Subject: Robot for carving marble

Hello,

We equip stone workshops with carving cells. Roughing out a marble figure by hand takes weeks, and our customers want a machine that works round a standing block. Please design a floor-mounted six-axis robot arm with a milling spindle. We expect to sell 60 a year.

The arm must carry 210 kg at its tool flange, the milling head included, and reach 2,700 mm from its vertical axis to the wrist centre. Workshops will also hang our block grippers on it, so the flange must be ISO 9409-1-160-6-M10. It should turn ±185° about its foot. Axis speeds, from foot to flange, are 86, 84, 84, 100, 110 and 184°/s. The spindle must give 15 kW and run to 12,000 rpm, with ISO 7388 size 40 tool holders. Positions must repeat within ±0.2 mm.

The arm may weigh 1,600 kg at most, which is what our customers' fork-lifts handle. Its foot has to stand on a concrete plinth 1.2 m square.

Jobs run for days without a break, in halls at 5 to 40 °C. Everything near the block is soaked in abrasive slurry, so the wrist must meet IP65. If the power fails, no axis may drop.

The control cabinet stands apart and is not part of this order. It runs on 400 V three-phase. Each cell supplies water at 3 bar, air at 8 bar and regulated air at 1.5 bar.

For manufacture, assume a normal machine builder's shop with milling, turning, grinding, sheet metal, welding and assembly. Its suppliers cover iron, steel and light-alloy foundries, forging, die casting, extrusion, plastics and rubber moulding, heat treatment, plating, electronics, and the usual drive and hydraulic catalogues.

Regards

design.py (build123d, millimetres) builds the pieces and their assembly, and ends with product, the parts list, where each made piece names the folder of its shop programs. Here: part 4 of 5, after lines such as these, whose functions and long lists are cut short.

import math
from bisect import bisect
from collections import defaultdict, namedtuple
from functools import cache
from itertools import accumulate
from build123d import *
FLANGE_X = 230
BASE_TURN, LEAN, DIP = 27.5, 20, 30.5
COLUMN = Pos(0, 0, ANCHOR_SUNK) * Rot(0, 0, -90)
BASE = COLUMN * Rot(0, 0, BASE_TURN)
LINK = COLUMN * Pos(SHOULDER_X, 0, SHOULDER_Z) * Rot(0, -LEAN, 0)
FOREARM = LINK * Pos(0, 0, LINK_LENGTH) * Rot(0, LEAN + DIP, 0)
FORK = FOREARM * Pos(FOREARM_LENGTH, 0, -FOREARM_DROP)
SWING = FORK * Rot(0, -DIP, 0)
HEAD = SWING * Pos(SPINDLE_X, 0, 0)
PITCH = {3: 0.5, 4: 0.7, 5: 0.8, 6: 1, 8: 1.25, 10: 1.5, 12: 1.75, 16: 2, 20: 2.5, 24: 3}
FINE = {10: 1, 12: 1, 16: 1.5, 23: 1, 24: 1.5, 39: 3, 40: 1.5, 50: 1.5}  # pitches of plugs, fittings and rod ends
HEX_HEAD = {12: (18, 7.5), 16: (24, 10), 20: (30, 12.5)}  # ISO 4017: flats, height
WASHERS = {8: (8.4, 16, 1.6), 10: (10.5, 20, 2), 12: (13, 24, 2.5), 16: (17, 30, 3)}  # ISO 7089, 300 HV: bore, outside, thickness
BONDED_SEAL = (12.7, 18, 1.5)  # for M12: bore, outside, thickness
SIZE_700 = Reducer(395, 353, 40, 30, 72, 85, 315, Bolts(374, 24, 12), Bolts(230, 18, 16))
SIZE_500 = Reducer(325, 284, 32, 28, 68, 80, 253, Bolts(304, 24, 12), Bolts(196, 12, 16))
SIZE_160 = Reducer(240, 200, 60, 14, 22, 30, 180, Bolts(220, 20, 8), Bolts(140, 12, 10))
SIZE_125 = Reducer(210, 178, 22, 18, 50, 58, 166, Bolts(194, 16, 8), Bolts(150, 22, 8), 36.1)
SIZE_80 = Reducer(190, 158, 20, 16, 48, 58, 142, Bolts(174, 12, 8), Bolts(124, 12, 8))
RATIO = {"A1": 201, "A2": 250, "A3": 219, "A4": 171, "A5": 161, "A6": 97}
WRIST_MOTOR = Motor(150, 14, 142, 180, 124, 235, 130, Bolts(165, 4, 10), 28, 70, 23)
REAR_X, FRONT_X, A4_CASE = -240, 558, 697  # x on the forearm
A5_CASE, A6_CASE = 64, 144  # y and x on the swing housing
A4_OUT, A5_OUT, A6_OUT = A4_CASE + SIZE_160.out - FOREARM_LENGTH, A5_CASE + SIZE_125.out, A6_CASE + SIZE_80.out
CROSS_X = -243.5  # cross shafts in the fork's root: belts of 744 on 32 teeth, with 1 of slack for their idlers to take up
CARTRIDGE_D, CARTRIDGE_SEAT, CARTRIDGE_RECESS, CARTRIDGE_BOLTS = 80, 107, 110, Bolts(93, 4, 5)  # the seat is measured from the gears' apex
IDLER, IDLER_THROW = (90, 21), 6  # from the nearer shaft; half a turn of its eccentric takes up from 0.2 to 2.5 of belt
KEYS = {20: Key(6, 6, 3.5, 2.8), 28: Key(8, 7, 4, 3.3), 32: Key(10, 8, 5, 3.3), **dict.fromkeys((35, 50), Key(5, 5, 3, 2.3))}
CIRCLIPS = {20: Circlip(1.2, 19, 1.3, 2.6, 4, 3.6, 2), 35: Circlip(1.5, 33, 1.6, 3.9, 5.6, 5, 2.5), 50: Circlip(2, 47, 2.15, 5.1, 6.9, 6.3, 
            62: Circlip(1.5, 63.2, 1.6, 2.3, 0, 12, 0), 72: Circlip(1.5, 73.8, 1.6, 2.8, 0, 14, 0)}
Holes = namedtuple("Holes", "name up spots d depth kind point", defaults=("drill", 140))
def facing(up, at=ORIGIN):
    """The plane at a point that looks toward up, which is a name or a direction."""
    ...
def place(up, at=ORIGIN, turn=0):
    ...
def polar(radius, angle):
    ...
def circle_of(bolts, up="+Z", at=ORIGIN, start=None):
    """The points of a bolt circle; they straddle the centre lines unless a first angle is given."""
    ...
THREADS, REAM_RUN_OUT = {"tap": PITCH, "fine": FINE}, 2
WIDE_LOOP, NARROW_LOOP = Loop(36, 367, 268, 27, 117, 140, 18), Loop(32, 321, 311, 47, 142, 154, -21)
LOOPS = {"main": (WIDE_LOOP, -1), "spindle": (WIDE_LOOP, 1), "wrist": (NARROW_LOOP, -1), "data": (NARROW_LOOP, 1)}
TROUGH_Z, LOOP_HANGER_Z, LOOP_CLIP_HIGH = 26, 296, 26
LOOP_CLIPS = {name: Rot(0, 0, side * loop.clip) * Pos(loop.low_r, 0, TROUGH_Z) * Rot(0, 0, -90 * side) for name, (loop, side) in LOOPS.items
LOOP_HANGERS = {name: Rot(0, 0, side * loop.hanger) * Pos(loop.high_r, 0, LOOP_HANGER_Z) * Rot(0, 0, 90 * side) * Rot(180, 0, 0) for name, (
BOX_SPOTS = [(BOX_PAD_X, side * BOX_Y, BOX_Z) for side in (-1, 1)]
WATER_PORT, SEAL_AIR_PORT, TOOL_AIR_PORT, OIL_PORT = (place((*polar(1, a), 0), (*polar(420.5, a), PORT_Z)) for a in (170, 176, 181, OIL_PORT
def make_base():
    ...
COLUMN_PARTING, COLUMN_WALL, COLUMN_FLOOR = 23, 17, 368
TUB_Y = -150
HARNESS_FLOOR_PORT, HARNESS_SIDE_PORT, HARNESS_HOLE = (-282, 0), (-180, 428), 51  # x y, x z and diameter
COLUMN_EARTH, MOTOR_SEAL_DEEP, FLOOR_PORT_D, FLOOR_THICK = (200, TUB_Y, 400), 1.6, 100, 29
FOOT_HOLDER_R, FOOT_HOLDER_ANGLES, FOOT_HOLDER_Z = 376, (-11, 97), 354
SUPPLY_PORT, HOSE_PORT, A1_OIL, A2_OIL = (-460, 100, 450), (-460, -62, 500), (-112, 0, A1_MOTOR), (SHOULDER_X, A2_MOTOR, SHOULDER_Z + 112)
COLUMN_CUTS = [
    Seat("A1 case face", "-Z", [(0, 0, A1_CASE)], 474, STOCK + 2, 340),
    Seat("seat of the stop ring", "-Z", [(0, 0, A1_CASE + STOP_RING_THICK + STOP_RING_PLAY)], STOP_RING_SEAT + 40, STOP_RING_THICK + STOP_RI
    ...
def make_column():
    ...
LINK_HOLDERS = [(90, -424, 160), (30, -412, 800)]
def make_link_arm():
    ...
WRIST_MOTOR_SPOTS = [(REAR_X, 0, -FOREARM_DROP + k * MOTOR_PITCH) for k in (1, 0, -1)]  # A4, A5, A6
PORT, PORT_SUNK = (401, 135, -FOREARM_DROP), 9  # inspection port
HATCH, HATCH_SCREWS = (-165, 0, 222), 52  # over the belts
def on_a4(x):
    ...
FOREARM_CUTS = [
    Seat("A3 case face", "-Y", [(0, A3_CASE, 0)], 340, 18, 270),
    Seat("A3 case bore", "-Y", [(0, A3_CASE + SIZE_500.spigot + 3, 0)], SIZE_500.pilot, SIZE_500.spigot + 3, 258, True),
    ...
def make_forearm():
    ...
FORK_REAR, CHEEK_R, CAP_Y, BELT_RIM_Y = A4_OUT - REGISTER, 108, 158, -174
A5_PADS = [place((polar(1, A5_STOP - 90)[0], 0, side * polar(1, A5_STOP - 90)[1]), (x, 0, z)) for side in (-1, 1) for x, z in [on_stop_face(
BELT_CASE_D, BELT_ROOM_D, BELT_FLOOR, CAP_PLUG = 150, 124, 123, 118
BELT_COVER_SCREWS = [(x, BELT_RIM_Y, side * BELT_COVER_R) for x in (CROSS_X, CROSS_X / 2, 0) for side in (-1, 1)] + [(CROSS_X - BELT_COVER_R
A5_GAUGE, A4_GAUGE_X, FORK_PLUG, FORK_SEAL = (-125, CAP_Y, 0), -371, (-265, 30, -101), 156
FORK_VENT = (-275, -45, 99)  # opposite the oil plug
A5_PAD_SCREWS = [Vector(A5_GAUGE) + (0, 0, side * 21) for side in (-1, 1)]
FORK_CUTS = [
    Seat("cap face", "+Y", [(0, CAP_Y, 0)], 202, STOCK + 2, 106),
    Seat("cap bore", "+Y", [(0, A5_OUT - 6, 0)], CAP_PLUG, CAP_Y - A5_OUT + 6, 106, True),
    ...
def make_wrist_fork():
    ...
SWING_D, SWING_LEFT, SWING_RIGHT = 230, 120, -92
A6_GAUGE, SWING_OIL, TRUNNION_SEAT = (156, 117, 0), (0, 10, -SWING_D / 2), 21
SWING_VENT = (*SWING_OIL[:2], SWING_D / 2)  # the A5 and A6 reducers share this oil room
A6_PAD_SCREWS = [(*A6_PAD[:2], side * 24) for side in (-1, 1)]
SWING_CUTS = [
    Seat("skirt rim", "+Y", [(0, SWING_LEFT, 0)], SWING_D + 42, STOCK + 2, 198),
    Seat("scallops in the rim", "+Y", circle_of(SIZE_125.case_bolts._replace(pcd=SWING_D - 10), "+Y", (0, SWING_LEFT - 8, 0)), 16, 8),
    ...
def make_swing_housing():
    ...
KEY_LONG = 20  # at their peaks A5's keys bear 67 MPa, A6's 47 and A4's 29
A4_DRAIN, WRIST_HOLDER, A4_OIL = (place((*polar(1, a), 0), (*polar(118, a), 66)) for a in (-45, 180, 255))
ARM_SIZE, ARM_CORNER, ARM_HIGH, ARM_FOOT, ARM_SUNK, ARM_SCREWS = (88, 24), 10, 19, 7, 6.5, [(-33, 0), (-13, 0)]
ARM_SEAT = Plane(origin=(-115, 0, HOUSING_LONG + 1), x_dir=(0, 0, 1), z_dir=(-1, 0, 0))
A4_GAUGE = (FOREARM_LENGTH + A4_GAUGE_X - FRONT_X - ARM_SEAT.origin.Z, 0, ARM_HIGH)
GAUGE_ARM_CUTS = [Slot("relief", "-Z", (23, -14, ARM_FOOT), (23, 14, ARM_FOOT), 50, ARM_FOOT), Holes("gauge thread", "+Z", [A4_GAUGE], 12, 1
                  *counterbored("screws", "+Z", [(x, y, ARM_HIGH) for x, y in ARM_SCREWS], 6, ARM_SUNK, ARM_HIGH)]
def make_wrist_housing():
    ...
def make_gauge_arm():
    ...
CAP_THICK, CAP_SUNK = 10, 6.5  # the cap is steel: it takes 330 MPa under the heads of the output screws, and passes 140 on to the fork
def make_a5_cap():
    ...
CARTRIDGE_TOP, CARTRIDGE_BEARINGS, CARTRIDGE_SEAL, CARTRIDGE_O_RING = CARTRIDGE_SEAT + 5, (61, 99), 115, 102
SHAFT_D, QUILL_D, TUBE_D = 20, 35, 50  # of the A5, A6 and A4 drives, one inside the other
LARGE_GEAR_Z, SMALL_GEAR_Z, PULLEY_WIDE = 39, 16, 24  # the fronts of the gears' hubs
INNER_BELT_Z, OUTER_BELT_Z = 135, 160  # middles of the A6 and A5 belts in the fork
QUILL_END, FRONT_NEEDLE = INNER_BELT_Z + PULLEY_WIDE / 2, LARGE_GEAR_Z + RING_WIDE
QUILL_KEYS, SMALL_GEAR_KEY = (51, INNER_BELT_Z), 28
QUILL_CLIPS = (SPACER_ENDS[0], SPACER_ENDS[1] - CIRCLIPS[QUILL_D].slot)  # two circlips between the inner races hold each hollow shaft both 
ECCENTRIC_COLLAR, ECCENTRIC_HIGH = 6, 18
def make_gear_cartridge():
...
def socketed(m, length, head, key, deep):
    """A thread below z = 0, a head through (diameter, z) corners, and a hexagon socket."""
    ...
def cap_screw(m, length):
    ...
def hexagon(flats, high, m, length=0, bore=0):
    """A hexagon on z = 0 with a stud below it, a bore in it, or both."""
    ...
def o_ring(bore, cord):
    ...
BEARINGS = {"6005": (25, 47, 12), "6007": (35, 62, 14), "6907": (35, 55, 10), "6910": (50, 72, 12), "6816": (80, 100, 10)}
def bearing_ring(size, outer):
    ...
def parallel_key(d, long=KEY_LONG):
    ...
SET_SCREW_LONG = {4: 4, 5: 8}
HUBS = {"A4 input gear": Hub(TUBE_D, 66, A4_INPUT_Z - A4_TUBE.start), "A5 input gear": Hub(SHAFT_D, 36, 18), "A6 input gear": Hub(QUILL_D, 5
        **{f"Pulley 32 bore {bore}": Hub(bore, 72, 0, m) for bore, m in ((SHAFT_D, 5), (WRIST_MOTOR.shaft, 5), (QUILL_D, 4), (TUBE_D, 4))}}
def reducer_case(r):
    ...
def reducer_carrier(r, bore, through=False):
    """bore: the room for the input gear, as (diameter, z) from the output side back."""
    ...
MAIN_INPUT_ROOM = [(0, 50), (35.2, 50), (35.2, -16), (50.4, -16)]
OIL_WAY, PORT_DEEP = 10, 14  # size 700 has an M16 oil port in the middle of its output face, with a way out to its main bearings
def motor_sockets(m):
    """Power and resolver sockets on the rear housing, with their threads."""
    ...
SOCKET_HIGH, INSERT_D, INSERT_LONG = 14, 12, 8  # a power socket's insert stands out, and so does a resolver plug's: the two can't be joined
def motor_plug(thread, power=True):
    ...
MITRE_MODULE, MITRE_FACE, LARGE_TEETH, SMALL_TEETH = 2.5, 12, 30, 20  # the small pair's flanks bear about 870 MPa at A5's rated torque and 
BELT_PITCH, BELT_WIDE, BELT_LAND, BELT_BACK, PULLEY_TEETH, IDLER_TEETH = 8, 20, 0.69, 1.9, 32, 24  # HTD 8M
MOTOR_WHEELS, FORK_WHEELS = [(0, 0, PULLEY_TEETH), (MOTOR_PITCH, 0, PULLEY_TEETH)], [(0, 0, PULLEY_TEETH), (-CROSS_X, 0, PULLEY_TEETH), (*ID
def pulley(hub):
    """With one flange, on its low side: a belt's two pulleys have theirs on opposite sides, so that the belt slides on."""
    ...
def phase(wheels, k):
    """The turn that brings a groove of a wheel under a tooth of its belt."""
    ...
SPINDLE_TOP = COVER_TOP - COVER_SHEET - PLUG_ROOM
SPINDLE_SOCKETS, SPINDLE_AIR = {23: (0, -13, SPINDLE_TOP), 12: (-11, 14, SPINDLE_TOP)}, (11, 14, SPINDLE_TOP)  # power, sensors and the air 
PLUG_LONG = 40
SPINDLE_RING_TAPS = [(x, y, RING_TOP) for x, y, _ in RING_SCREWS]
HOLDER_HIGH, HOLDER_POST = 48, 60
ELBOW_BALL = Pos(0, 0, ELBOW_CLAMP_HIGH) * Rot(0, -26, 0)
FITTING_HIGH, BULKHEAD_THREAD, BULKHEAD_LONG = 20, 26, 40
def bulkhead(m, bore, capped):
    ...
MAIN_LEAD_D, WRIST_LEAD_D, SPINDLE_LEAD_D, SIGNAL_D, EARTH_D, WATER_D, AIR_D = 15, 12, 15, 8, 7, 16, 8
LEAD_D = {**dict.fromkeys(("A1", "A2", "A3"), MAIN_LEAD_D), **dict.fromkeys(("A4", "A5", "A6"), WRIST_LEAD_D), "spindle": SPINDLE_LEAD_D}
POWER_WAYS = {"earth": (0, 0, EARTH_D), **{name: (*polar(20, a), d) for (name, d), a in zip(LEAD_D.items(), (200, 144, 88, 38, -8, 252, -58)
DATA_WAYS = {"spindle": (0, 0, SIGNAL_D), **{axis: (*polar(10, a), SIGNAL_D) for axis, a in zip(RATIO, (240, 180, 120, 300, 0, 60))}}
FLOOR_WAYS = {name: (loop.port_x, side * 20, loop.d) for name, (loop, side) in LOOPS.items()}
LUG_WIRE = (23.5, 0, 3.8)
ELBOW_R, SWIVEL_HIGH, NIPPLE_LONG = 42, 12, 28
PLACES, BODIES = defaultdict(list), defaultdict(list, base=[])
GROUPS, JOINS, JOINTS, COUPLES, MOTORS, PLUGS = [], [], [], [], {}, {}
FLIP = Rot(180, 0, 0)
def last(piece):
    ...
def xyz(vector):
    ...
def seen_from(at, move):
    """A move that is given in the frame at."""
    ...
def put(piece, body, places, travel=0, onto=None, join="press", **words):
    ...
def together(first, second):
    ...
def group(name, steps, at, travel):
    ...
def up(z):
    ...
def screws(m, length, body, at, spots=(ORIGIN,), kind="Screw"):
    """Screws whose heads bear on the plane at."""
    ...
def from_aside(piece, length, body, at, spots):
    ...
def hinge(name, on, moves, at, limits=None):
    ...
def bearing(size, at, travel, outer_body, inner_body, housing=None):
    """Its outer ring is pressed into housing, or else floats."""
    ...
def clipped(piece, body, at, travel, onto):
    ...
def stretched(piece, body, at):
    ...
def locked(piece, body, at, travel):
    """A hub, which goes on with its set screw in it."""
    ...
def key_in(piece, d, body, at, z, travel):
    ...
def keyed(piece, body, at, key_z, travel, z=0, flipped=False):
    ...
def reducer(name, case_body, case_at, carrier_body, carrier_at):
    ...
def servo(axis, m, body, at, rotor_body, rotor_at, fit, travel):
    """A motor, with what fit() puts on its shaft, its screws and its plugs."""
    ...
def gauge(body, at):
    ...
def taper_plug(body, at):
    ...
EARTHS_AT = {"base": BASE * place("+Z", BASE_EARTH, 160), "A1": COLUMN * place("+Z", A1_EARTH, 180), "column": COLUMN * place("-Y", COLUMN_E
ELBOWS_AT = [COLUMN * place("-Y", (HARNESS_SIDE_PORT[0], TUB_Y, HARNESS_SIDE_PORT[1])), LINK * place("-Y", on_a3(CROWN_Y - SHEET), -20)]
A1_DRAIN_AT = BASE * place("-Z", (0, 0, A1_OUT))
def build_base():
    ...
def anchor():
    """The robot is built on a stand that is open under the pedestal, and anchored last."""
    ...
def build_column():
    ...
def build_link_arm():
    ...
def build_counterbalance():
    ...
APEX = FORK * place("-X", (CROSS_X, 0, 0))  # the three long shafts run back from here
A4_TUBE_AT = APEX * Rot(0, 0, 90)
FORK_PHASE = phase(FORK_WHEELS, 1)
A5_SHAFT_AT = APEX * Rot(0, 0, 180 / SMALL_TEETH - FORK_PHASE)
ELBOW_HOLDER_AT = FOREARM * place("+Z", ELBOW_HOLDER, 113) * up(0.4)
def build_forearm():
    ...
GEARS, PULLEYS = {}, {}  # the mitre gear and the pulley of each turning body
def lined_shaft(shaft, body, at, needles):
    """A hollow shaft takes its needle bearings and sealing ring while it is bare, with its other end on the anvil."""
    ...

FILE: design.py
def cartridge(host, at, body, turn, shaft="Quill", needles=(), then=list):
    """A cartridge with its bearings, hollow shaft and large mitre gear, and what then() adds; it goes in from outside as one. Those in the fork close an oil room."""
    turning, (first, second) = at * Rot(0, 0, turn), CARTRIDGE_BEARINGS
    steps = put("Gear cartridge", host, at) + bearing("6007", at * up(second), -70, host, body, "Gear cartridge")
    if host == "fork":
        steps += put("Shaft seal 35", host, at * up(CARTRIDGE_SEAL), 10, "Gear cartridge") + stretched("Cartridge O-ring", host, at * up(CARTRIDGE_O_RING))
    steps += lined_shaft(shaft, body, turning, needles) if needles else put(shaft, body, turning, 90, "Bearing 6007 inner ring")
    for z in (second - CIRCLIPS[QUILL_D].thick, QUILL_CLIPS[0]):
        steps += clipped("Circlip 35", body, turning * up(z), -70, shaft)
    steps += put("Bearing spacer", host, at, -70) + bearing("6007", at * up(first), -40, host, body, "Gear cartridge")
    JOINS.append([last(shaft), last("Bearing 6007 inner ring"), "press"])
    steps += clipped("Circlip 62", host, at * up(first - CIRCLIPS[62].thick), -30, "Gear cartridge") + keyed("Large mitre gear", body, turning, QUILL_KEYS[0], -30)
    GEARS[body] = last("Large mitre gear")
    return group(body + " cartridge", steps + then(), at, 280) + screws(5, 16, host, at * up(CARTRIDGE_TOP), CARTRIDGE_BOLTS)


def inner_shaft(piece, shaft, body, at):
    """A shaft of the A5 drive, sealed and in needle bearings inside a hollow shaft of the A6 drive, whose ends hold it lengthwise."""
    steps = put(piece, body, at, shaft.end - shaft.start) + put("Thrust washer", body, at * up(LARGE_GEAR_Z - 1), -130)
    if shaft is CENTRE_SHAFT:
        steps += clipped("Circlip 20", body, at * up(shaft.clips[0] + 0.1), -130, piece)
        return steps + keyed("A5 input gear", body, at, shaft.keys[0], -45, shaft.start)
    steps += keyed("Small mitre gear", body, at, SMALL_GEAR_KEY, -30)
    GEARS[body] = last("Small mitre gear")
    if shaft is A5_SHAFT:
        steps += put("Thrust washer", body, at * up(A6_TUBE.end + 0.05), 50) + clipped("Circlip 20", body, at * up(shaft.clips[0]), 50, piece)
        steps += key_in("Motor key", SHAFT_D, body, at, MOTOR_KEY_Z, 50)
    return steps


def wheel(bore, body, at, z, travel, flipped=False):
    piece = f"Pulley 32 bore {bore}"
    steps = keyed(piece, body, at, z, travel, z, flipped)
    PULLEYS[body] = last(piece)
    return steps


def belted(piece, follows, drive):
    COUPLES.append({"follows": follows, "drive": drive, "between": [PULLEYS[follows], PULLEYS[drive]], "belt": last(piece)})


def idler(axis, at, z):
    """It pushes the belt outward; at is the belt's frame on the fork's middle plane."""
    body, hub, wide = axis + " idler", at * Pos(*IDLER, z), BEARINGS["6005"][2]
    foot, raised = hub * up(wide / 2 - ECCENTRIC_HIGH), z - INNER_BELT_Z
    hinge(body, "fork", body, hub)
    steps = put("Idler eccentric", "fork", foot) + together(put("Idler hub", "fork", hub * up(-wide / 2), 20, "Idler eccentric"), put("Idler wheel", body, hub * Rot(0, 0, phase(FORK_WHEELS, 2))))
    PULLEYS[body] = last("Idler wheel")
    belted("Fork belt", body, axis + " centre")
    spacer = put("Idler spacer", "fork", foot * Pos(-IDLER_THROW, 0, -raised), 60) if raised else []
    return spacer + group(body, steps, hub, 60) + screws(8, 30 + raised, "fork", foot * Pos(-IDLER_THROW, 0, ECCENTRIC_HIGH))


def meshed(follows, drive):
    COUPLES.append({"follows": follows, "drive": drive, "ratio": -1, "between": [GEARS[follows], GEARS[drive]]})


TOOL = SWING * place("+X", (FLANGE_X, 0, 0))


def build_swing():
    nose, a5, a6 = SWING * place("+X"), place("+Y", (0, A5_CASE, 0)), SWING * place("+X", (A6_CASE, 0, 0))
    turn, seat = 180 / LARGE_TEETH - FORK_PHASE + DIP, SWING * place("-Y", (0, SWING_RIGHT + TRUNNION_SEAT, 0))
    steps = put("Swing housing", "swing", SWING) + bearing("6816", seat, 30, "swing", "fork", "Swing housing") + put("Shaft seal 80", "swing", seat * up(10.5), 20, "Swing housing")
    steps += gauge("swing", SWING * place("+Y", A6_GAUGE)) + put("Screw M4x10", "swing", [SWING * place("+Y", spot) for spot in A6_PAD_SCREWS], 11)
    steps += taper_plug("swing", SWING * place("-Z", SWING_OIL)) + taper_plug("swing", SWING * Pos(SWING_VENT))
    steps += cartridge("swing", nose, "A6 input", turn, then=lambda: keyed("A6 input gear", "A6 input", nose * Rot(0, 0, turn), INNER_BELT_Z, 30, QUILL_END - PULLEY_WIDE))
    steps += group("A6 reducer", reducer("Reducer 80", "swing", a6, "flange", a6), a6, 40) + screws(8, 30, "swing", a6 * up(SIZE_80.flange), SIZE_80.case_bolts)
    steps += put("Tool flange", "flange", TOOL, 60) + screws(8, 35, "flange", TOOL * up(-9), SIZE_80.out_bolts)
    return steps + group("A5 reducer", reducer("Reducer 125", "swing", SWING * a5, "fork", FORK * a5), SWING * a5, 100) + screws(8, 35, "swing", SWING * a5 * up(SIZE_125.flange), SIZE_125.case_bolts)


def build_wrist():
    a4, cap, cover = FOREARM * place("+X", on_a4(A4_CASE)), FORK * place("+Y", (0, CAP_Y, 0)), FORK * place("-Y", (0, BELT_RIM_Y, 0))
    cross, trunnion = FORK * place("-Y", (CROSS_X, 0, 0)), FORK * place("-Y")
    hinge("A4", "forearm", "fork", a4, (-350, 350))
    hinge("A5", "fork", "swing", trunnion, (-125 - DIP, 125 - DIP))
    hinge("A6", "swing", "flange", SWING * place("+X", (A6_CASE, 0, 0)), (-350, 350))
    for body, on, at in (("A4 tube", "forearm", APEX), ("A5 centre", "fork", trunnion), ("A5 cross", "fork", cross), ("A5 shaft", "fork", APEX),
                         ("A6 input", "swing", SWING * place("+X")), ("A6 centre", "swing", trunnion), ("A6 cross", "fork", cross), ("A6 tube", "fork", APEX)):
        hinge(body, on, body, at * FLIP if body == "A4 tube" else at)
    steps = put("Wrist fork", "fork", FORK)
    for at in A5_PADS:
        steps += put("Stop pad", "fork", FORK * at, 160)
    a5_cross = cross * Rot(0, 0, FORK_PHASE)
    steps += group("swing", build_swing(), a4, 260)  # the trunnion centres it before the cap's screws go in
    steps += cartridge("fork", trunnion, "A6 centre", FORK_PHASE, "Quill", QUILL_NEEDLES, lambda: inner_shaft("Centre shaft", CENTRE_SHAFT, "A5 centre", trunnion))
    steps += put("A5 cap", "fork", cap, 60) + screws(8, 55, "fork", cap * up(CAP_THICK - CAP_SUNK), SIZE_125.out_bolts)
    steps += cartridge("fork", cross, "A6 cross", 0, "Quill", QUILL_NEEDLES, lambda: inner_shaft("Cross shaft", CROSS_SHAFT, "A5 cross", a5_cross))
    for follows, axis, name in (("A4 tube", "A4", "Reducer 160 carrier"), ("A5 centre", "A5", "Reducer 125 case"), ("A6 input", "A6", "Reducer 80 carrier")):
        COUPLES.append({"follows": follows, "drive": axis, "ratio": RATIO[axis], "between": [axis + " input gear-1", name + "-1"], "unit": True})
    meshed("A6 centre", "A6 input")
    for axis, bore, z, first, at, second, second_at in (("A6", QUILL_D, INNER_BELT_Z, "A6 cross", cross, "A6 centre", trunnion * Rot(0, 0, FORK_PHASE)), ("A5", SHAFT_D, OUTER_BELT_Z, "A5 centre", trunnion, "A5 cross", a5_cross)):
        run_at = at if axis == "A6" else at * Rot(0, 0, 180)
        if axis == "A5":
            steps += put("Thrust washer", first, at * up(QUILL_END + 0.05), 40) + put("Thrust washer", second, second_at * up(QUILL_END + 0.05), 40)
        steps += wheel(bore, first, at, z, 60) + put("Fork belt", "fork", run_at * up(z), 60) + wheel(bore, second, second_at, z, 60, True)
        belted("Fork belt", axis + " cross", axis + " centre")
        steps += idler(axis, run_at, z)
    steps += put("Belt gasket", "fork", cover, 10) + put("Belt cover", "fork", cover * up(SQUEEZED), 10) + screws(5, 12, "fork", cover * up(SQUEEZED + SHEET), [(x, z) for x, _, z in BELT_COVER_SCREWS])
    steps += cartridge("fork", APEX, "A6 tube", 90, "A6 tube", TUBE_NEEDLES, lambda: inner_shaft("A5 shaft", A5_SHAFT, "A5 shaft", A5_SHAFT_AT))
    meshed("A6 tube", "A6 cross")
    meshed("A5 shaft", "A5 cross")
    steps += gauge("fork", FORK * place("+Y", A5_GAUGE)) + put("Screw M4x10", "fork", [FORK * place("+Y", spot) for spot in A5_PAD_SCREWS], 11)
    steps += put("Screw plug", "fork", FORK * place("-Z", FORK_PLUG), 20) + taper_plug("fork", FORK * Pos(FORK_VENT) * up(-3))
    steps += put("Fork O-ring", "fork", FORK * place("-X", (A4_OUT + 1, 0, 0)), 1100)
    steps += group("A4 reducer", reducer("Reducer 160", "forearm", a4, "fork", a4), a4, -1100) + screws(10, 110, "fork", a4 * up(-SIZE_160.spigot) * FLIP, SIZE_160.out_bolts)
    steps = group("wrist", steps, a4, 1100) + from_aside("Screw M8x30", 30, "forearm", a4 * up(SIZE_160.flange), circle_of(SIZE_160.case_bolts))
    arm = FOREARM * place("+X", on_a4(FRONT_X)) * ARM_SEAT.location
    return steps + put("Gauge arm", "forearm", arm, 20) + screws(6, 20, "forearm", arm * up(ARM_HIGH - ARM_SUNK), ARM_SCREWS) + gauge("forearm", arm * Pos(A4_GAUGE))


def build_wrist_drives():
    """Both tubes are in their bearings before the outer motors go on and tighten the belts."""
    steps, motors, hatch = [], [], FOREARM * Pos(HATCH)
    for axis, tube, spot, side in (("A4", A4_TUBE, WRIST_MOTOR_SPOTS[0], -90), ("A6", A6_TUBE, WRIST_MOTOR_SPOTS[2], 90)):
        at, rotor, z = FOREARM * place("+X", spot, -90), axis + " rotor", tube.keys[1]
        rotor_at = at * Rot(0, 0, 180 / PULLEY_TEETH)
        hinge(rotor, "forearm", rotor, at)
        steps += wheel(tube.d, axis + " tube", A4_TUBE_AT, z, 120)
        steps += put("Motor belt", "forearm", APEX * up(z) * Rot(0, 0, side), in_place="threaded")  # folded in through the motors' bores
        motors += servo(axis, WRIST_MOTOR, "forearm", at, rotor, rotor_at, lambda: locked("Pulley 32 bore 28", rotor, rotor_at * up(MOTOR_FACE_Z - z), 60), 100)
        PULLEYS[rotor] = last("Pulley 32 bore 28")
        belted("Motor belt", rotor, axis + " tube")
    at = FOREARM * place("+X", WRIST_MOTOR_SPOTS[1], -90)
    shield = put("Bearing shield", "forearm", at, 0, "Forearm") + bearing("6907", at * up(SHIELD_BEARING), 20, "forearm", "A6 tube")
    JOINS.append(["A6 tube-1", "Bearing 6907 inner ring-1", "press"])
    steps += group("shield", shield, at, -70) + motors + servo("A5", WRIST_MOTOR, "forearm", at, "A5 shaft", A5_SHAFT_AT * up(MOTOR_FACE_Z) * FLIP, None, 300)
    steps += put("Hatch gasket", "forearm", hatch, 10) + put("Hatch cover", "forearm", hatch * up(SQUEEZED), 10)
    return steps + screws(6, 12, "forearm", hatch * up(SQUEEZED + SHEET), [(0, side * HATCH_SCREWS) for side in (-1, 1)])

def build_head():
    neck = HEAD * Rot(0, 0, FLAP_ANGLE)
    flap, floor = neck * place("+X", (NECK_FLAT, 0, 0)), TOOL * up(ADAPTER_THICK - ADAPTER_SUNK)
    hinge("spindle", "flange", "spindle", HEAD * FLIP)
    steps = put("Dowel", "flange", TOOL * Pos(TOOL_BOLTS.pcd / 2, 0, -10), 20, "Tool flange") + put("Adapter plate", "flange", TOOL, 20)
    steps += put("Washer M10", "flange", [floor * Pos(spot) for spot in circle_of(TOOL_BOLTS)], 20) + screws(10, 30, "flange", floor * up(WASHERS[10][2]), TOOL_BOLTS)
    steps += put("Dowel", "flange", [TOOL * Pos(u, v, ADAPTER_THICK - 10) for u, v in BRACKET_PINS], 20, "Adapter plate")
    bracket = put("Spindle bracket", "flange", HEAD) + taper_plug("flange", HEAD * place("-X", AIR_PLUG)) + put("Push-in fitting", "flange", HEAD * Pos(AIR_INLET), 50)
    steps += group("bracket", bracket, HEAD, [(30, 0, 0)]) + from_aside("Washer M12", 3, "flange", TOOL * FLIP, BRACKET_SCREWS)
    steps += from_aside("Screw M12x45", 45, "flange", TOOL * FLIP * up(WASHERS[12][2]), BRACKET_SCREWS)
    spindle = together(put("Spindle", "flange", HEAD), put("Spindle shaft", "spindle", HEAD))
    spindle += stretched("Jacket O-ring", "flange", [HEAD * up(z) for z in JACKET_SEALS])
    steps += group("spindle", spindle, HEAD, -560) + screws(8, 20, "flange", HEAD * up(RING_TOP + 9) * FLIP, SPINDLE_BOLTS)
    water = put("Nozzle ring", "flange", HEAD) + put("Inner water O-ring", "flange", HEAD * up(RING_TOP - 1), 10) + put("Outer water O-ring", "flange", HEAD * up(RING_TOP - 1), 10)
    water += put("Feed O-ring", "flange", HEAD * Pos(WATER_FEED) * up(-0.75), 10) + put("Water fitting", "flange", HEAD * WATER_INLET, 15)
    for at in NOZZLES:
        water += put("Nozzle", "flange", HEAD * at, -20)
    steps += group("nozzle ring", water, HEAD, -80) + put("Screw M6x35", "flange", [HEAD * place("-Z", spot) * up(-10) for spot in RING_SCREWS], 46)
    steps += put("Push-in fitting", "flange", HEAD * Pos(SPINDLE_AIR), 20) + put("Spindle plug", "flange", HEAD * Pos(SPINDLE_SOCKETS[23]), 20) + put("Sensor plug", "flange", HEAD * Pos(SPINDLE_SOCKETS[12]), 20)
    steps += put("Cover post", "flange", [neck * Pos(spot) for spot in circle_of(NECK_BOLTS, at=(0, 0, SPINDLE_TOP))], 12)
    cover = put("Spindle cover", "flange", HEAD)
    for at in TIE_POSTS:
        cover += put("Tie post", "flange", HEAD * at, 20) + screws(5, 12, "flange", HEAD * at * up(-COVER_SHEET - 0.1) * FLIP)
    steps += group("spindle cover", cover, HEAD, 340)
    for at in COVER_SCREWS:
        steps += screws(5, 12, "flange", HEAD * at)
    entry = put("Conduit neck", "flange", neck) + put("Neck O-ring", "flange", HEAD * up(COVER_TOP + 1), -10) + put("Neck grommet", "flange", HEAD * up(COVER_TOP + NECK_FLOOR) * FLIP, 20, "Conduit neck")
    steps += group("neck", entry, HEAD, 10) + screws(5, 16, "flange", neck * up(COVER_TOP + 6), NECK_BOLTS)
    steps += put("Hose flap", "flange", flap, 30) + screws(5, 12, "flange", flap * up(FLAP_THICK), [(0, z) for z in FLAP_SCREWS])
    return steps + group("tool", put("Tool holder", "spindle", HEAD, 0, "Spindle shaft") + put("Cutter", "spindle", HEAD, -40, "Tool holder"), HEAD, -100)


ORDER = build_base() + build_column() + build_link_arm() + build_counterbalance() + build_forearm() + build_wrist() + build_wrist_drives() + build_head()

# ---------------------------------------------------------------- cables and hoses
FRAMES = {"base": BASE, "column": COLUMN, "link arm": LINK, "forearm": FOREARM, "fork": FORK, "swing": SWING, "flange": HEAD}
Stop = namedtuple("Stop", "body point way")
CONDUIT_D, CUFF_D, HARNESS_D, HOSE_D, TIE_SPAN = 70, 68, 48, 32, 55  # the 32 hose is a sleeve round the water hose and the tube for the sealing air


def stop_at(body, at, along=(0, 0, 1)):
    return Stop(body, at.position, Vector(seen_from(at, along)).normalized())


def on(body, *points):
    return [Stop(body, (FRAMES[body] * Pos(p[:3])).position, Vector(seen_from(FRAMES[body], p[3:])).normalized() if p[3:] else None) for p in points]


def run(*stops):
    """A cable's way; stops without a direction take it from their neighbours."""
    legs = [(b.point - a.point).normalized() for a, b in zip(stops, stops[1:])]
    return [s._replace(way=(u + v).normalized()) if s.way is None else s for s, u, v in zip(stops, legs[:1] + legs, legs + legs[-1:])]


def sides(stops):
    """A direction across the way at each stop, carried along without twist."""
    return list(accumulate((s.way for s in stops), lambda side, way: (side - way * side.dot(way)).normalized(), initial=Vector(0, 0, 1) if abs(stops[0].way.Z) < 0.01 else Vector(0.3, 0.2, 1)))[1:]


def beside(stops, radius, angle):
    u, v = polar(radius, angle)
    return [s._replace(point=s.point + side * u + s.way.cross(side) * v) for s, side in zip(stops, sides(stops))]


def corrugated(stops, d, pitch, cuff=0):
    """Conduit along a way; cuff is the diameter of the plain ends."""
    spans = [Edge.make_bezier(a.point, a.point + a.way * (third := (b.point - a.point).length / 3), b.point - b.way * third, b.point) for a, b in zip(stops, stops[1:])]
    fine = [Stop("", span @ (k / count), span % (k / count)) for span in spans for count in [2 * round(span.length / pitch)] for k in range(count)] + stops[-1:]
    planes = [Plane(origin=s.point, x_dir=side, z_dir=s.way) for s, side in zip(fine, sides(fine))]
    outside = [Edge.make_circle((cuff if cuff and min(k, len(planes) - 1 - k) < 6 else d - pitch * 0.6 * (k % 2)) / 2, plane) for k, plane in enumerate(planes)]
    rings = outside + [Edge.make_circle((d - pitch) / 2, plane) for plane in planes[:0:-4] + planes[:1]]
    return Solid(Shell([Face.make_surface_from_curves(a, b) for a, b in zip(rings, rings[1:] + rings[:1])]))


def held(body, at, high=HOLDER_HIGH):
    return stop_at(body, at * up(high), (1, 0, 0))


FOOT_HOLDERS_AT = [COLUMN * Rot(0, 0, a) * Pos(FOOT_HOLDER_R, 0, FOOT_HOLDER_Z) * Rot(0, 0, turn) for a, turn in zip(FOOT_HOLDER_ANGLES[::-1], (-97, -84))]
LINK_HOLDERS_AT = [LINK * place("-Y", spot, 90) for spot in LINK_HOLDERS]
WRIST_HOLDER_AT = FOREARM * place("+X", on_a4(FRONT_X)) * WRIST_HOLDER * up(HOLDER_POST) * Rot(0, 0, -60)
CONDUIT = run(
    *on("column", (SUPPLY_PORT[0] + 22, *SUPPLY_PORT[1:], -1, 0, 0), (*SUPPLY_PORT, -1, 0, 0), (-535, 175, 432), (-470, 300, 410), (-280, 405, 398)), held("column", FOOT_HOLDERS_AT[0]),
    *on("column", (215, 378, 392), (424, 252, 392), (440, 90, 390)), held("column", FOOT_HOLDERS_AT[1]), *on("column", (412, -264, 413), (420, -426, 536)),
    *on("link arm", (52, -471, -15)), held("link arm", LINK_HOLDERS_AT[0]), *on("link arm", (85, -474, 480)), held("link arm", LINK_HOLDERS_AT[1]), *on("link arm", (15, -474, 1060)),
    *on("forearm", (88, -486, 120), (304, -440, 246), (505, -385, 150)), held("forearm", WRIST_HOLDER_AT), *on("forearm", (814, -140, -384), (1112, -112, -436)),
    *on("swing", (20, -215, -316)),
    *on("flange", (-180, -268, -185), (-57, -225, -8), (-22, -218, 168), (-13, -220, 324), (-7, -178, 456), (-3, -62, 538, 0, 1, 0.1), (0, 0, NECK_TOP + CUFF_LONG + 1, 0, 0, -1), (0, 0, NECK_TOP, 0, 0, -1)))
RIBBED = {"column": slice(0, 11), "link arm": slice(12, 17), "forearm": slice(19, 21), "flange": slice(25, None)}
FLEXING = [slice(10, 13), slice(16, 20), slice(20, 26)]
HOSE_SIDES = {3: (-60, 50, -45), 4: (0, 92, -48), 5: (-15, 72, -58), 6: (15, 30, -45), 7: (12, 12, -52), 8: (40, -10, -48), 9: (76, -10, -48), 10: (40, 0, -38), 11: (20, -45, -25), 12: (30, -46, 0), 13: (50, -48, 0), 14: (45, -32, 0),
              15: (50, -48, 0), 16: (0, -55, 0), 17: (-10, -52, 12), 18: (0, -30, 46), 19: (10, 40, 36), 20: (64, 0, 34), 21: (30, 30, 35), 22: (-27, -10, 47), 23: (0, 43, 41), 24: (-40, 0, 38), 25: (-52, 0, 18), 26: (-55, 0, 0),
              27: (-55, 0, 0), 28: (-55, 0, 0)}  # where the hose lies from the conduit's stops
TIES = {7: "Column conduit", 10: "Column conduit", 12: "Link conduit", 19: "Forearm conduit", 26: "Spindle conduit", 28: "Spindle conduit"}


def hose_frame(k):
    s = CONDUIT[k]
    side = Vector(seen_from(FRAMES[s.body], HOSE_SIDES[k]))
    return Plane(origin=s.point, x_dir=side - s.way * side.dot(s.way), z_dir=s.way).location * Pos(TIE_SPAN if k in TIES else side.length, 0, 0)


def a1_loop(name):
    """From its clip along the floor of the trough, up through the rolling bend, back to its clip under the column, and through the column's floor"""
    (loop, side), (dx, dy, _) = LOOPS[name], FLOOR_WAYS[name]
    low, high = TROUGH_Z + loop.d / 2, LOOP_HANGER_Z - LOOP_CLIP_HIGH
    start, radius = loop.bend - side * BASE_TURN * loop.high_r / (loop.low_r + loop.high_r), math.hypot(loop.low_r - loop.high_r, high - low) / 2

    def stop(angle, turn):
        cos, sin = polar(1, turn)
        across, ahead = Vector(loop.low_r - loop.high_r, 0, low - high) / 2, Vector(0, -side * radius, 0)
        spot, way = Vector(loop.low_r, 0, low) + across * (cos - 1) + ahead * sin, ahead * cos - across * sin
        return stop_at("base" if turn <= 90 else "column", BASE * Rot(0, 0, side * angle) * Pos(spot), way)

    def lane(first, end, turn):
        count = math.ceil(abs(end - first) / 35)
        return [stop(first + (end - first) * k / count, turn) for k in range(1, count)]
    return [*[held("base", BASE * LOOP_CLIPS[name] * Pos(x, 0, 0), LOOP_CLIP_HIGH) for x in (-20, 12)], *lane(loop.clip, start, 0), *[stop(start, turn) for turn in range(0, 181, 30)],
            *lane(start, loop.hanger - side * BASE_TURN, 180), *[held("column", COLUMN * LOOP_HANGERS[name] * Pos(x, 0, 0), LOOP_CLIP_HIGH) for x in (-12, 12)],
            *on("column", *[(HARNESS_FLOOR_PORT[0] + dx, HARNESS_FLOOR_PORT[1] + dy, z, 0, 0, 1) for z in (COLUMN_FLOOR - FLOOR_THICK, COLUMN_FLOOR + 5)])]


A1_LOOPS = {name: a1_loop(name) for name in LOOPS}
HOSE_HOLDER_AT = HEAD * Rot(0, 0, FLAP_ANGLE) * NECK_HOLDER * Rot(0, 0, 165)
HOSE_ARCH = [*on("flange", (-64, -60, 544, 0, 1, 0.05)), held("flange", HOSE_HOLDER_AT), *on("flange", (-84, 80.4, 346, 0, 0.15, -1), (-84, 84, 322, 0, 0.15, -1))]
HOSE = run(*on("column", (HOSE_PORT[0] + 66, *HOSE_PORT[1:], -1, 0, 0), (*HOSE_PORT, -1, 0, 0), (-615, 130, 440)), *[stop_at(CONDUIT[k].body, hose_frame(k)) for k in HOSE_SIDES], *HOSE_ARCH)

BOX_AT = [BASE * place("-X", spot) for spot in BOX_SPOTS]
SOCKET_BACK, BOARD_TOP = BOX_DEEP + SQUEEZED + LID_THICK - 12, BOX_WALL + STANDOFF + BOARD_THICK
MODULES = (-37, -22, -7, 22, 37, 7)  # x of each motor's lead on the motor socket; in the box the leads are stripped to their cores
ELBOW_OUT = Pos(ELBOW_R + 14, 0, ELBOW_R + SWIVEL_HIGH)
SHOULDER_LOOP = run(stop_at("column", ELBOWS_AT[0] * ELBOW_OUT, (1, 0, 0)), *on("column", (140, -192, 440), (354, -186, 480)), *on("link arm", (90, -272, -190), (135, -275, -20), (125, -280, 60)))
# The elbow's loop crosses the link arm's plane in the middle of the wedge that the link arm never sweeps.
ELBOW_LOOP = run(stop_at("forearm", ELBOWS_AT[1] * ELBOW_OUT, (1, 0, 0)), *on("forearm", (200, -347, 69), (280, -235, 82)), stop_at("forearm", ELBOW_HOLDER_AT * ELBOW_BALL, (1, 0, 0)),
                 *on("forearm", (174, -5, 193), (60, 95, 179), (-75, 148, 154), (-185, 156, 110)))
ARM_TRUNK = run(*on("column", (HARNESS_SIDE_PORT[0], TUB_Y + NIPPLE_LONG + 4, HARNESS_SIDE_PORT[1], 0, -1, 0)), stop_at("column", ELBOWS_AT[0] * up(SWIVEL_HIGH)), *SHOULDER_LOOP,
                *on("link arm", (20, -288, 520), (0, -268, 1000), (0, -254, 1185)), *[stop_at("link arm", ELBOWS_AT[1] * up(z)) for z in (-NIPPLE_LONG, SWIVEL_HIGH)], *ELBOW_LOOP)
# Inside the drum from the boxes and ports to the loops' clips, and inside the column from its floor onward
TO_LOOP = {WIDE_LOOP: [(-339, 125, 182), (-290, 183, 142)], NARROW_LOOP: [(-347, 117, 176), (-289, 155, 65)]}
PAST_CLIPS = [(-333, 73, 86), (-278, 131, 93), (-251, 224, 91)]
TO_ARM, TO_SUPPLY, TO_HOSE = [(-235, -38, 432)], [(-293, 37, 436), (-395, 96, 449)], [(-287, -13, 459)]
TO_MOTOR = {"A1": [(-248, -15, 420), (-129, 19, 498)], "A2": [(-84, 96, 519), (-54, 109, 541), (54, 108, 612), (201, 104, 703)], "A3": [(-226, 151, 66), (-213, 144, 5), (-152, 166, -31)]}


def lead(d, *stops, finish="#3c3d3e rubber"):
    return {"d": d, "finish": finish, "way": run(*stops)}


def in_box(k, *spots):
    return [stop_at("base", BOX_AT[k] * Pos(spot), (0, 0, -1)) for spot in spots]


def through_wall(k, way, deep=12):
    return in_box(k, *[(*way[:2], z) for z in (BOX_WALL + 3 if k == 0 else BOARD_TOP + 10, -deep)])


def across_a1(name, radius, angle, onward, before=None):
    """The way of one lead, at its place in a loop's sleeve."""
    loop, side = LOOPS[name]
    return beside(run(*on("base", *(before or [(x, side * y, z) for x, y, z in TO_LOOP[loop]])), *A1_LOOPS[name], *on("column", *onward)), radius, angle)


def motor_lead(k, axis, power):
    plug, body, onward = PLUGS[axis][0 if power else 1], "column" if k < 2 else "forearm", TO_MOTOR[axis] if k < 2 else TO_ARM
    if power:
        stops = in_box(0, (MODULES[k], MOTOR_SOCKET_Y, SOCKET_BACK)) + through_wall(0, POWER_WAYS[axis])
        stops += across_a1("main", 8.8, 120 * k, onward) if k < 3 else across_a1("wrist", 7.6, 105 * (k - 4), onward)
    else:
        stops = [stop_at("base", BOX_AT[1] * Pos(*BOARD_PLUGS[k], BOARD_TOP)), *through_wall(1, DATA_WAYS[axis]), *across_a1("data", 8.2, 60 * k, onward)]
    if k >= 2:
        stops += beside(ARM_TRUNK, 9.8 if power else 16, 90 * k + 45 * power) + on("forearm", *[(x, y - 14 * (not power), z + 20 * (not power)) for x, y, z in TO_MOTOR.get(axis, ())])
    return lead(LEAD_D[axis] if power else SIGNAL_D, *stops, stop_at(body, plug * Pos(8, 0, 0), (-1, 0, 0)), stop_at(body, plug, (-1, 0, 0)))


def spindle_lead(d, start, radius, angle, port, high):
    ends = on("flange", *[(*port[:2], z, 0, 0, -1) for z in (COVER_TOP + NECK_FLOOR + 3, SPINDLE_TOP + high)])
    return lead(d, *start, *beside(CONDUIT, radius, angle)[:-1], *ends)


def from_port(at):
    return stop_at("base", BASE * at * up(-BULKHEAD_LONG), (0, 0, -1))


def into_fitting(body, at):
    return stop_at(body, at * up(FITTING_HIGH), (0, 0, -1))


def tied_to(post, stop, d):
    """A tie from a post on the spindle's cover round what passes it."""
    tip = (HEAD * post * up(TIE_POST_HIGH)).position
    at = Plane(origin=stop.point, x_dir=stop.way.cross(tip - stop.point), z_dir=stop.way).location
    return run(Stop("flange", tip, None), *[stop_at("flange", at * Rot(0, 0, a) * Pos(d / 2 + 2, 0, 0), (0, 1, 0)) for a in (-30, 45, 120, 195, 270, 330)])


def lashing(k):
    """A cord round conduit and hose where they hang free."""
    turns = [(0, HOSE_D, 0), (0, HOSE_D, 70), *((-TIE_SPAN, CONDUIT_D, a) for a in (70, 145, 215, 290)), (0, HOSE_D, 290), (0, HOSE_D, 360)]
    return [stop_at(CONDUIT[k].body, hose_frame(k) * Pos(x, 0, 0) * Rot(0, 0, a) * Pos(d / 2 + 2, 0, 0), (0, 1, 0)) for x, d, a in turns]


def lug(body, way, name=None):
    return stop_at(body, EARTHS_AT[name or body] * Pos(LUG_WIRE), (way, 0, 0))


def on_earth_bar(x):
    return x, EARTH_BAR_SCREWS[0][1], BOX_WALL + EARTH_BAR_HIGH + 3


PORT_NIPPLE = FOREARM * place("+Y", PORT) * up(5)
CABLES = [
    *[motor_lead(k, axis, power) for k, axis in enumerate(RATIO) for power in (True, False)],
    spindle_lead(SPINDLE_LEAD_D, in_box(0, (0, SPINDLE_SOCKET_Y, SOCKET_BACK)) + through_wall(0, POWER_WAYS["spindle"], 50) + across_a1("spindle", 8.2, 0, TO_SUPPLY), 10, 0, SPINDLE_SOCKETS[23], PLUG_LONG),
    spindle_lead(SIGNAL_D, in_box(1, (0, 0, SOCKET_BACK)) + through_wall(1, DATA_WAYS["spindle"]) + across_a1("data", 0, 0, TO_SUPPLY), 13, 140, SPINDLE_SOCKETS[12], PLUG_LONG),
    spindle_lead(AIR_D, [from_port(TOOL_AIR_PORT), *across_a1("spindle", 10, 270, TO_SUPPLY, PAST_CLIPS)], 13, 220, SPINDLE_AIR, FITTING_HIGH),  # air, which releases the tool
    lead(AIR_D, from_port(SEAL_AIR_PORT), *across_a1("spindle", 10, 90, TO_HOSE, PAST_CLIPS), *beside(HOSE, 8.2, 0), into_fitting("flange", HEAD * Pos(AIR_INLET)), finish="#737574 rubber"),  # sealing air
    lead(WATER_D, from_port(WATER_PORT), *across_a1("spindle", 7.6, 180, TO_HOSE, PAST_CLIPS), *beside(HOSE, 4, 180), *on("flange", (-105, 132, 141), (-134, 146, -8), (-136, 130, -85)),
         into_fitting("flange", HEAD * WATER_INLET), finish="#8c8e8c rubber"),  # water
    lead(14, from_port(OIL_PORT), stop_at("base", BASE * OIL_PORT * up(-310), (0, 0, -1)), into_fitting("base", A1_DRAIN_AT)),  # A1's oil drain
    # Earth: from the motor socket to the bar, from the bar to the base and across A1 to the column, and from there to the link arm
    lead(EARTH_D, *in_box(0, (-50, MOTOR_SOCKET_Y, SOCKET_BACK), on_earth_bar(-56))),
    lead(EARTH_D, lug("base", 1), *on("base", (-600, -10, 130, 0, -0.3, 1)), *in_box(0, *[(*EARTH_GLAND.spots[0][:2], SOCKET_BACK + z) for z in (40, 2)], on_earth_bar(56))),
    lead(EARTH_D, stop_at("base", BOX_AT[0] * Pos(on_earth_bar(-28))), stop_at("base", BOX_AT[0] * Pos(-14, -24, 48), (14, 24, 0)), *through_wall(0, POWER_WAYS["earth"]),
         *across_a1("wrist", 9, 180, [(-250, -45, 425)]), lug("column", -1, "A1")),
    lead(EARTH_D, lug("column", 1), *on("column", (375, -190, 490)), *on("link arm", (110, -320, -225), (176, -335, -60)), lug("link arm", -1)),
    lead(5, *in_box(1, (0, 16, SOCKET_BACK), (*BOARD_PLUGS[6], BOARD_TOP))),
    *[lead(HARNESS_D, *loop, finish="#414243 rubber") for loop in (SHOULDER_LOOP, ELBOW_LOOP)],
    *[lead(loop.d, *A1_LOOPS[name][:-2], finish="#414243 rubber") for name, (loop, _) in LOOPS.items()],
    *[{"d": CUFF_D, "finish": "#414243 rubber", "way": CONDUIT[span]} for span in FLEXING],
    {"d": 5, "finish": "#b4b6b3 plastic", "way": lashing(22)},
    {"d": CONDUIT_D + 12, "finish": "#555657 rubber", "way": [CONDUIT[23]._replace(point=CONDUIT[23].point + CONDUIT[23].way * s) for s in (-22, 22)]},  # a wrap against chafing
    *[{"d": 4, "finish": "#b4b6b3 plastic", "way": tied_to(*tie)} for tie in zip(TIE_POSTS, on("flange", (-72, 88, 184, 0, 0, 1), (-20, -218, 184, 0.1, 0, 1)), (8, CONDUIT_D))],
    {"d": HOSE_D, "finish": "#737574 rubber", "way": HOSE},
    {"d": 5, "finish": "#c4c6c3 rubber", "way": run(stop_at("forearm", PORT_NIPPLE), *on("forearm", (335, 212, 40), (262, 130, 196), (258, -50, 208), (278, -160, 158), (280, -235, 109, -0.3, -1, -0.2)))}]  # the forearm's breather


def build_conduits():
    steps = put("Conduit holder", "column", FOOT_HOLDERS_AT[0], 400) + put("Conduit holder", "column", FOOT_HOLDERS_AT[1], [(0, 0, 17), (0, 400, 0)])
    post = WRIST_HOLDER_AT * up(-HOLDER_POST)
    steps += put("Conduit holder", "link arm", LINK_HOLDERS_AT, 20)
    steps += group("holder post", put("Holder post", "forearm", post) + put("Bonded seal", "forearm", post * up(-BONDED_SEAL[2]), -20), post, 20)
    steps += put("Conduit holder", "forearm", WRIST_HOLDER_AT, 20)
    for piece, at in (("Hose coupling", WATER_PORT), ("Air coupling", SEAL_AIR_PORT), ("Air coupling", TOOL_AIR_PORT), ("Drain valve", OIL_PORT)):
        steps += put(piece, "base", BASE * at, 120)
    steps += put("Cuff clamp", "flange", HEAD * up(NECK_TOP + 7) * Rot(0, 0, 200), 40)  # it is tightened once the cuff is on
    for piece, body, holders in (("Column conduit", "column", (1, 2)), ("Link conduit", "link arm", (3, 4)), ("Forearm conduit", "forearm", (5,)), ("Spindle conduit", "flange", ())):
        steps += put(piece, body, Pos(), in_place="threaded")
        JOINS.extend([f"Conduit holder-{k}", last(piece), "clamp"] for k in holders)
    JOINS.extend([["Cuff clamp-1", "Spindle conduit-1", "clamp"], ["Spindle conduit-1", "Conduit neck-1", "clamp"]])
    steps += put("Hose holder", "flange", HOSE_HOLDER_AT, 20) + put("Hose guard", "flange", Pos(), in_place="threaded")
    JOINS.append(["Hose holder-1", "Hose guard-1", "clamp"])
    for k, conduit in TIES.items():
        steps += put("Hose tie", CONDUIT[k].body, hose_frame(k), 0, conduit, "tie", in_place="tied")
    return steps


ORDER += build_conduits() + anchor()

# ---------------------------------------------------------------- list of pieces
PIECES = {}
PAINT_GREY, MOTOR_GREY, STEEL, DARK_STEEL, ALUMINIUM, RUBBER = "#a4a6a3 paint", "#77797a paint", "steel", "blackened steel", "aluminium", "black rubber"
# The A356 castings must be T6. The shop has no such step, so they go out to a heat treater between the foundry and the mill.
# The programs break the rims of the castings' outer joint faces. Cast edges, and the mouths of spot faces and jig-drilled holes, are fettled by hand before painting.
IRON, CAST_ALLOY, BAR_ALLOY, SHEET_ALLOY, S355, C45, SHAFT_STEEL = "ductile iron", "aluminium A356", "aluminium 6061-T6", "aluminium 5052-H32", "structural steel S355", "steel C45", "hardened shaft steel"


def copies(name, shape, **entry):
    PIECES[name] = {word: value for word, value in entry.items() if value}
    return [at * shape for at in PLACES[name]]


def made(name, shape, material, finish, threads=()):
    return copies(name, shape, folder=name.lower().replace(" ", "_"), material=material, finish=finish, threads=threads)


def bought(name, shape, what, finish=None, grams=0, material=None, threads=(), **words):
    return copies(name, shape, bought=what, finish=finish, grams=grams, material=material, threads=threads, **words)


def stud(m, start, end, series=PITCH):
    return [{"male": True, "d": m, "pitch": series[m], "from": [0, 0, start], "to": [0, 0, end]}]


def tapped(m, spots, depth, side="+Z", series=PITCH):
    return [{"male": False, "d": m, "pitch": series[m], "from": xyz(spot), "to": xyz(Vector(spot) - facing(side).z_dir * depth)} for spot in spots]


def tapped_for(word, features):
    return [thread for f in features if isinstance(f, Holes) and word in f.name and f.kind in THREADS for thread in tapped(f.d, f.spots, f.depth, f.up, THREADS[f.kind])]


def socket_threads(m):
    return [{"male": True, "d": d, "pitch": FINE[d], "from": xyz(at.position), "to": xyz((at * up(SOCKET_HIGH)).position)} for at, d in motor_sockets(m)]


def plug_of(name, thread, what, grams, power=True):
    return bought(name, motor_plug(thread, power), f"angled M{thread} {what}, keyed", "nickel", grams, "zinc", tapped(thread, [(0, 0, SOCKET_HIGH)], 11, series=FINE))


def bulkhead_of(name, m, bore, what, capped=False):
    return bought(name, bulkhead(m, bore, capped), f"bulkhead {what} M{m} x 1.5 with hose union", "brass", material="brass", threads=stud(m, 0, -BULKHEAD_THREAD, FINE))


def socket_screw(m, length):
    return bought(f"Screw M{m}x{length}", cap_screw(m, length), f"ISO4762 M{m}x{length}", "zinc steel")


def hex_bolt(m, length):
    return bought(f"Bolt M{m}x{length}", hexagon(*HEX_HEAD[m], m, length), f"ISO4017 M{m}x{length}", "zinc steel")


def washer_of(m):
    return bought(f"Washer M{m}", sleeve(*WASHERS[m]), f"ISO7089 M{m}")


def seal_ring(name, bore, cord):
    return bought(name, o_ring(bore, cord), f"ORING {bore}x{cord}")


REDUCERS = {700: (SIZE_700, 100000), 500: (SIZE_500, 56000), 160: (SIZE_160, 21000), 125: (SIZE_125, 15000), 80: (SIZE_80, 11000)}  # sizes and grams


def reducer_name(size):
    return f"two-stage cycloidal reducer with main bearings and output seal, {size * 10} N m"


def case_of(size):
    r, grams = REDUCERS[size]
    return bought(f"Reducer {size} case", reducer_case(r), reducer_name(size), PAINT_GREY, 0.25 * grams, STEEL)


def carrier_of(size, bore, through=False):
    r, grams = REDUCERS[size]
    threads = [] if through else tapped(r.out_bolts.m, circle_of(r.out_bolts, at=(0, 0, r.out)), 2.5 * r.out_bolts.m)
    if r is SIZE_700:
        threads += tapped(16, [(0, 0, r.out)], PORT_DEEP, series=FINE)
    return bought(f"Reducer {size} carrier", reducer_carrier(r, bore, through), reducer_name(size), STEEL, 0.75 * grams, STEEL, threads)


def o_ring_of(size):
    return seal_ring(f"Reducer {size} O-ring", REDUCERS[size][0].pilot - 5, 3)


def ring_of(size, outer, grams, clearance="C3"):
    return bought(f"Bearing {size} {'outer' if outer else 'inner'} ring", bearing_ring(size, outer), "sealed deep-groove ball bearing {}, {} x {} x {}, clearance {}".format(size, *BEARINGS[size], clearance), STEEL, grams, STEEL)


def with_hub(name, what, finish, make, *sizes):
    hub = HUBS[name]
    key = KEYS[hub.bore]
    keyway = "" if "reducer" in what else f", finished to order: bore {hub.bore} H7, keyway {key.wide} JS9 x {key.hub}"  # the reducers' input gears are ordered likewise
    return bought(name, make(hub, *sizes), what + keyway, finish, material=STEEL, threads=tapped(hub.m, [(hub.outside / 2, 0, hub.z)], (hub.outside - hub.bore) / 2 - key.hub, "+X"))


def pulley_of(bore):
    return with_hub(f"Pulley 32 bore {bore}", "timing pulley HTD 8M-20, 32 teeth, one flange", DARK_STEEL, pulley)


def key_of(name, d, long=KEY_LONG):
    return bought(name, parallel_key(d, long), f"parallel key DIN6885 A {KEYS[d].wide} x {KEYS[d].high} x {long}", STEEL, material=C45)


def shaft_seal(name, shaft, outside, high, form="A"):
    return bought(f"{name} {shaft}", lip_seal(shaft, outside, high), f"rotary shaft seal {shaft} x {outside} x {high}, type {form}", RUBBER, material="rubber FKM")


def snap_ring_of(d):
    c = CIRCLIPS[d]
    return bought(f"Circlip {d}", snap_ring(c), f"bore circlip without lugs, snap ring SB {d} x {c.thick}, groove {c.groove} x {c.slot}", DARK_STEEL, material="spring steel", flexible=True)


def circlip_of(d):
    c = CIRCLIPS[d]
    return bought(f"Circlip {d}", circlip(d), f"shaft circlip DIN 471 {d} x {c.thick}, groove {c.groove} x {c.slot}", DARK_STEEL, material="spring steel", flexible=True)


def set_screw(m):
    return bought(f"Set screw M{m}", socketed(m, SET_SCREW_LONG[m], [], m / 2, 0.4 * m), f"ISO4026 M{m}x{SET_SCREW_LONG[m]}", DARK_STEEL)


def conduit_of(name, body):
    return bought(name, corrugated(CONDUIT[RIBBED[body]], CONDUIT_D, 8, CUFF_D), "corrugated polyurethane conduit 70", "#414243 rubber", material="TPU")


MAIN_SERVO = "AC servomotor 400 V 6.6 kW, 28 N m at stall, 3600 rpm, with 24 V brake and resolver, oil-tight at the shaft"
WRIST_SERVO = "AC servomotor 400 V 2.8 kW, 10 N m at stall, with 24 V brake and resolver"
ELECTROSPINDLE = "water-cooled spindle motor 400 V 15 kW, 12000 rpm, taper 40, with stainless jacket, air-sealed nose, drawbar and sensors"
SWIVEL_ELBOW = "swivel conduit elbow 48, 90 degrees, M50 x 1.5"
IDLER_PULLEY = "toothed idler pulley HTD 8M-20, 24 teeth, on a sealed bearing 6005"
SPINDLE_THREADS = tapped(6, SPINDLE_RING_TAPS, 13, "-Z") + tapped(5, circle_of(NECK_BOLTS, at=(0, 0, SPINDLE_TOP), start=FLAP_ANGLE + 45), 12)

SPINDLE_THREADS += tapped(10, [SPINDLE_AIR], 12, series=FINE) + [{"male": True, "d": m, "pitch": FINE[m], "from": xyz(spot), "to": xyz(Vector(spot) + (0, 0, 14))} for m, spot in SPINDLE_SOCKETS.items()]

if __name__ == "__main__":
    assembly = Compound(children=[
        *made("Base", make_base(), IRON, PAINT_GREY),  # Base
        *made("Link arm", make_link_arm(), CAST_ALLOY, PAINT_GREY),  # Link arm
        *made("Forearm", make_forearm(), CAST_ALLOY, PAINT_GREY, tapped_for("gauge", FOREARM_CUTS)),  # Forearm
        *made("Wrist housing", make_wrist_housing(), BAR_ALLOY, PAINT_GREY),  # Wrist housing
        *made("Gauge arm", make_gauge_arm(), BAR_ALLOY, PAINT_GREY, tapped_for("gauge", GAUGE_ARM_CUTS)),  # Gauge arm
        *made("Wrist fork", make_wrist_fork(), CAST_ALLOY, PAINT_GREY, tapped_for("gauge", FORK_CUTS)),  # Wrist fork
        *made("Swing housing", make_swing_housing(), CAST_ALLOY, PAINT_GREY, tapped_for("gauge", SWING_CUTS)),  # Swing housing
        *made("A5 cap", make_a5_cap(), C45, PAINT_GREY),  # A5 cap
        *made("Tool flange", make_tool_flange(), C45, "zinc steel"),  # Tool flange
        *made("Gear cartridge", make_gear_cartridge(), C45, DARK_STEEL),  # Gear cartridge
        *made("Bearing spacer", make_bearing_spacer(), C45, DARK_STEEL),  # Bearing spacer
        *made("Quill", make_quill(), C45, DARK_STEEL),  # Quill
        *made("A4 tube", make_a4_tube(), C45, DARK_STEEL),  # A4 tube
        *made("A6 tube", make_a6_tube(), C45, DARK_STEEL),  # A6 tube
        *made("A5 shaft", make_a5_shaft(), SHAFT_STEEL, STEEL),  # A5 shaft
        *made("Bearing shield", make_bearing_shield(), BAR_ALLOY, ALUMINIUM),  # Bearing shield
        *made("Idler eccentric", make_idler_eccentric(), C45, DARK_STEEL),  # Idler eccentric
        *made("Cross shaft", make_cross_shaft(), SHAFT_STEEL, STEEL),  # Cross shaft
        *made("Centre shaft", make_centre_shaft(), SHAFT_STEEL, STEEL),  # Centre shaft
        *made("Gauge cartridge", make_gauge_cartridge(), "stainless steel 303", "stainless steel", stud(12, -3.5, -10)),  # Gauge cartridge
        *made("Guide disc", make_guide_disc(), "acetal (POM)", "#8c8e8c plastic"),  # Guide disc
        *made("Stop pin", make_stop_pin(), "alloy steel 42CrMo4", DARK_STEEL),  # Stop pin
        *made("Stop ring", make_stop_ring(), S355, PAINT_GREY),  # Stop ring
        *made("A2 clamp ring", make_a2_clamp_ring(), S355, "zinc steel"),  # A2 clamp ring
        *made("A3 clamp ring", make_a3_clamp_ring(), S355, "zinc steel"),  # A3 clamp ring
        *made("Wrist clamp ring", make_wrist_clamp_ring(), S355, "zinc steel"),  # Wrist clamp ring
        *made("Shoulder guard", make_shoulder_guard(), "mild steel S235", PAINT_GREY),  # Shoulder guard
        *made("Crown cover", make_crown_cover(), SHEET_ALLOY, PAINT_GREY),  # Crown cover
        *made("Hatch cover", make_hatch_cover(), SHEET_ALLOY, PAINT_GREY),  # Hatch cover
        *made("Belt cover", make_belt_cover(), SHEET_ALLOY, PAINT_GREY),  # Belt cover
        *made("Hatch gasket", make_hatch_gasket(), "rubber NBR", RUBBER),  # Hatch gasket
        *made("Belt gasket", make_belt_gasket(), "rubber NBR", RUBBER),  # Belt gasket
        *made("Rear block", make_rear_block(), C45, DARK_STEEL, tapped_for("rod", REAR_BLOCK_CUTS)),  # Rear block
        *made("Gland plate", make_gland_plate(), C45, DARK_STEEL),  # Gland plate
        *made("Head block", make_head_block(), C45, DARK_STEEL),  # Head block
        *made("Barrel", make_barrel(), S355, PAINT_GREY),  # Barrel
        *made("Piston", make_piston(), "phosphor bronze", "bronze"),  # Piston
        *made("Piston rod", make_piston_rod(), C45, "chrome"),  # Piston rod
        *made("Pivot pin", make_pivot_pin(), "alloy steel 42CrMo4", DARK_STEEL),  # Pivot pin
        *made("Adapter plate", make_adapter_plate(), BAR_ALLOY, PAINT_GREY),  # Adapter plate
        *made("Spindle bracket", make_spindle_bracket(), CAST_ALLOY, PAINT_GREY),  # Spindle bracket
        *made("Spindle cover", make_spindle_cover(), "aluminium 1050-H14", PAINT_GREY),  # Spindle cover
        *made("Conduit neck", make_conduit_neck(), BAR_ALLOY, PAINT_GREY),  # Conduit neck
        *made("Hose flap", make_hose_flap(), SHEET_ALLOY, PAINT_GREY),  # Hose flap
        *made("Nozzle ring", make_nozzle_ring(), BAR_ALLOY, PAINT_GREY, tapped_for("nozzle", NOZZLE_RING_CUTS)),  # Nozzle ring
        *made("Nozzle", make_nozzle(), "stainless steel 303", "stainless steel", stud(10, 5, 12)),  # Nozzle
        *made("Terminal box", make_terminal_box(), BAR_ALLOY, PAINT_GREY),  # Terminal box
        *made("Box lid", make_box_lid(), SHEET_ALLOY, PAINT_GREY),  # Box lid
        *made("Motor box lid", make_motor_box_lid(), SHEET_ALLOY, PAINT_GREY),  # Motor box lid
        *made("Box gasket", make_box_gasket(), "rubber NBR", RUBBER),  # Box gasket
        *made("Resolver board", make_resolver_board(), "FR4", "green plastic"),  # Resolver board
        *made("Column", make_column(), IRON, PAINT_GREY, tapped_for("gauge", COLUMN_CUTS)),  # Column
        *case_of(700),  # Reducer 700 case
        *case_of(500),  # Reducer 500 case
        *case_of(160),  # Reducer 160 case
        *case_of(125),  # Reducer 125 case
        *case_of(80),  # Reducer 80 case
        *carrier_of(700, MAIN_INPUT_ROOM),  # Reducer 700 carrier
        *carrier_of(500, MAIN_INPUT_ROOM),  # Reducer 500 carrier
        *carrier_of(160, [(41, -18), (66.2, -18)], True),  # Reducer 160 carrier
        *carrier_of(125, [(CAP_PLUG, SIZE_125.out - 5), (0, SIZE_125.out - 5), (0, 20.2), (36.2, 20.2)]),  # Reducer 125 carrier
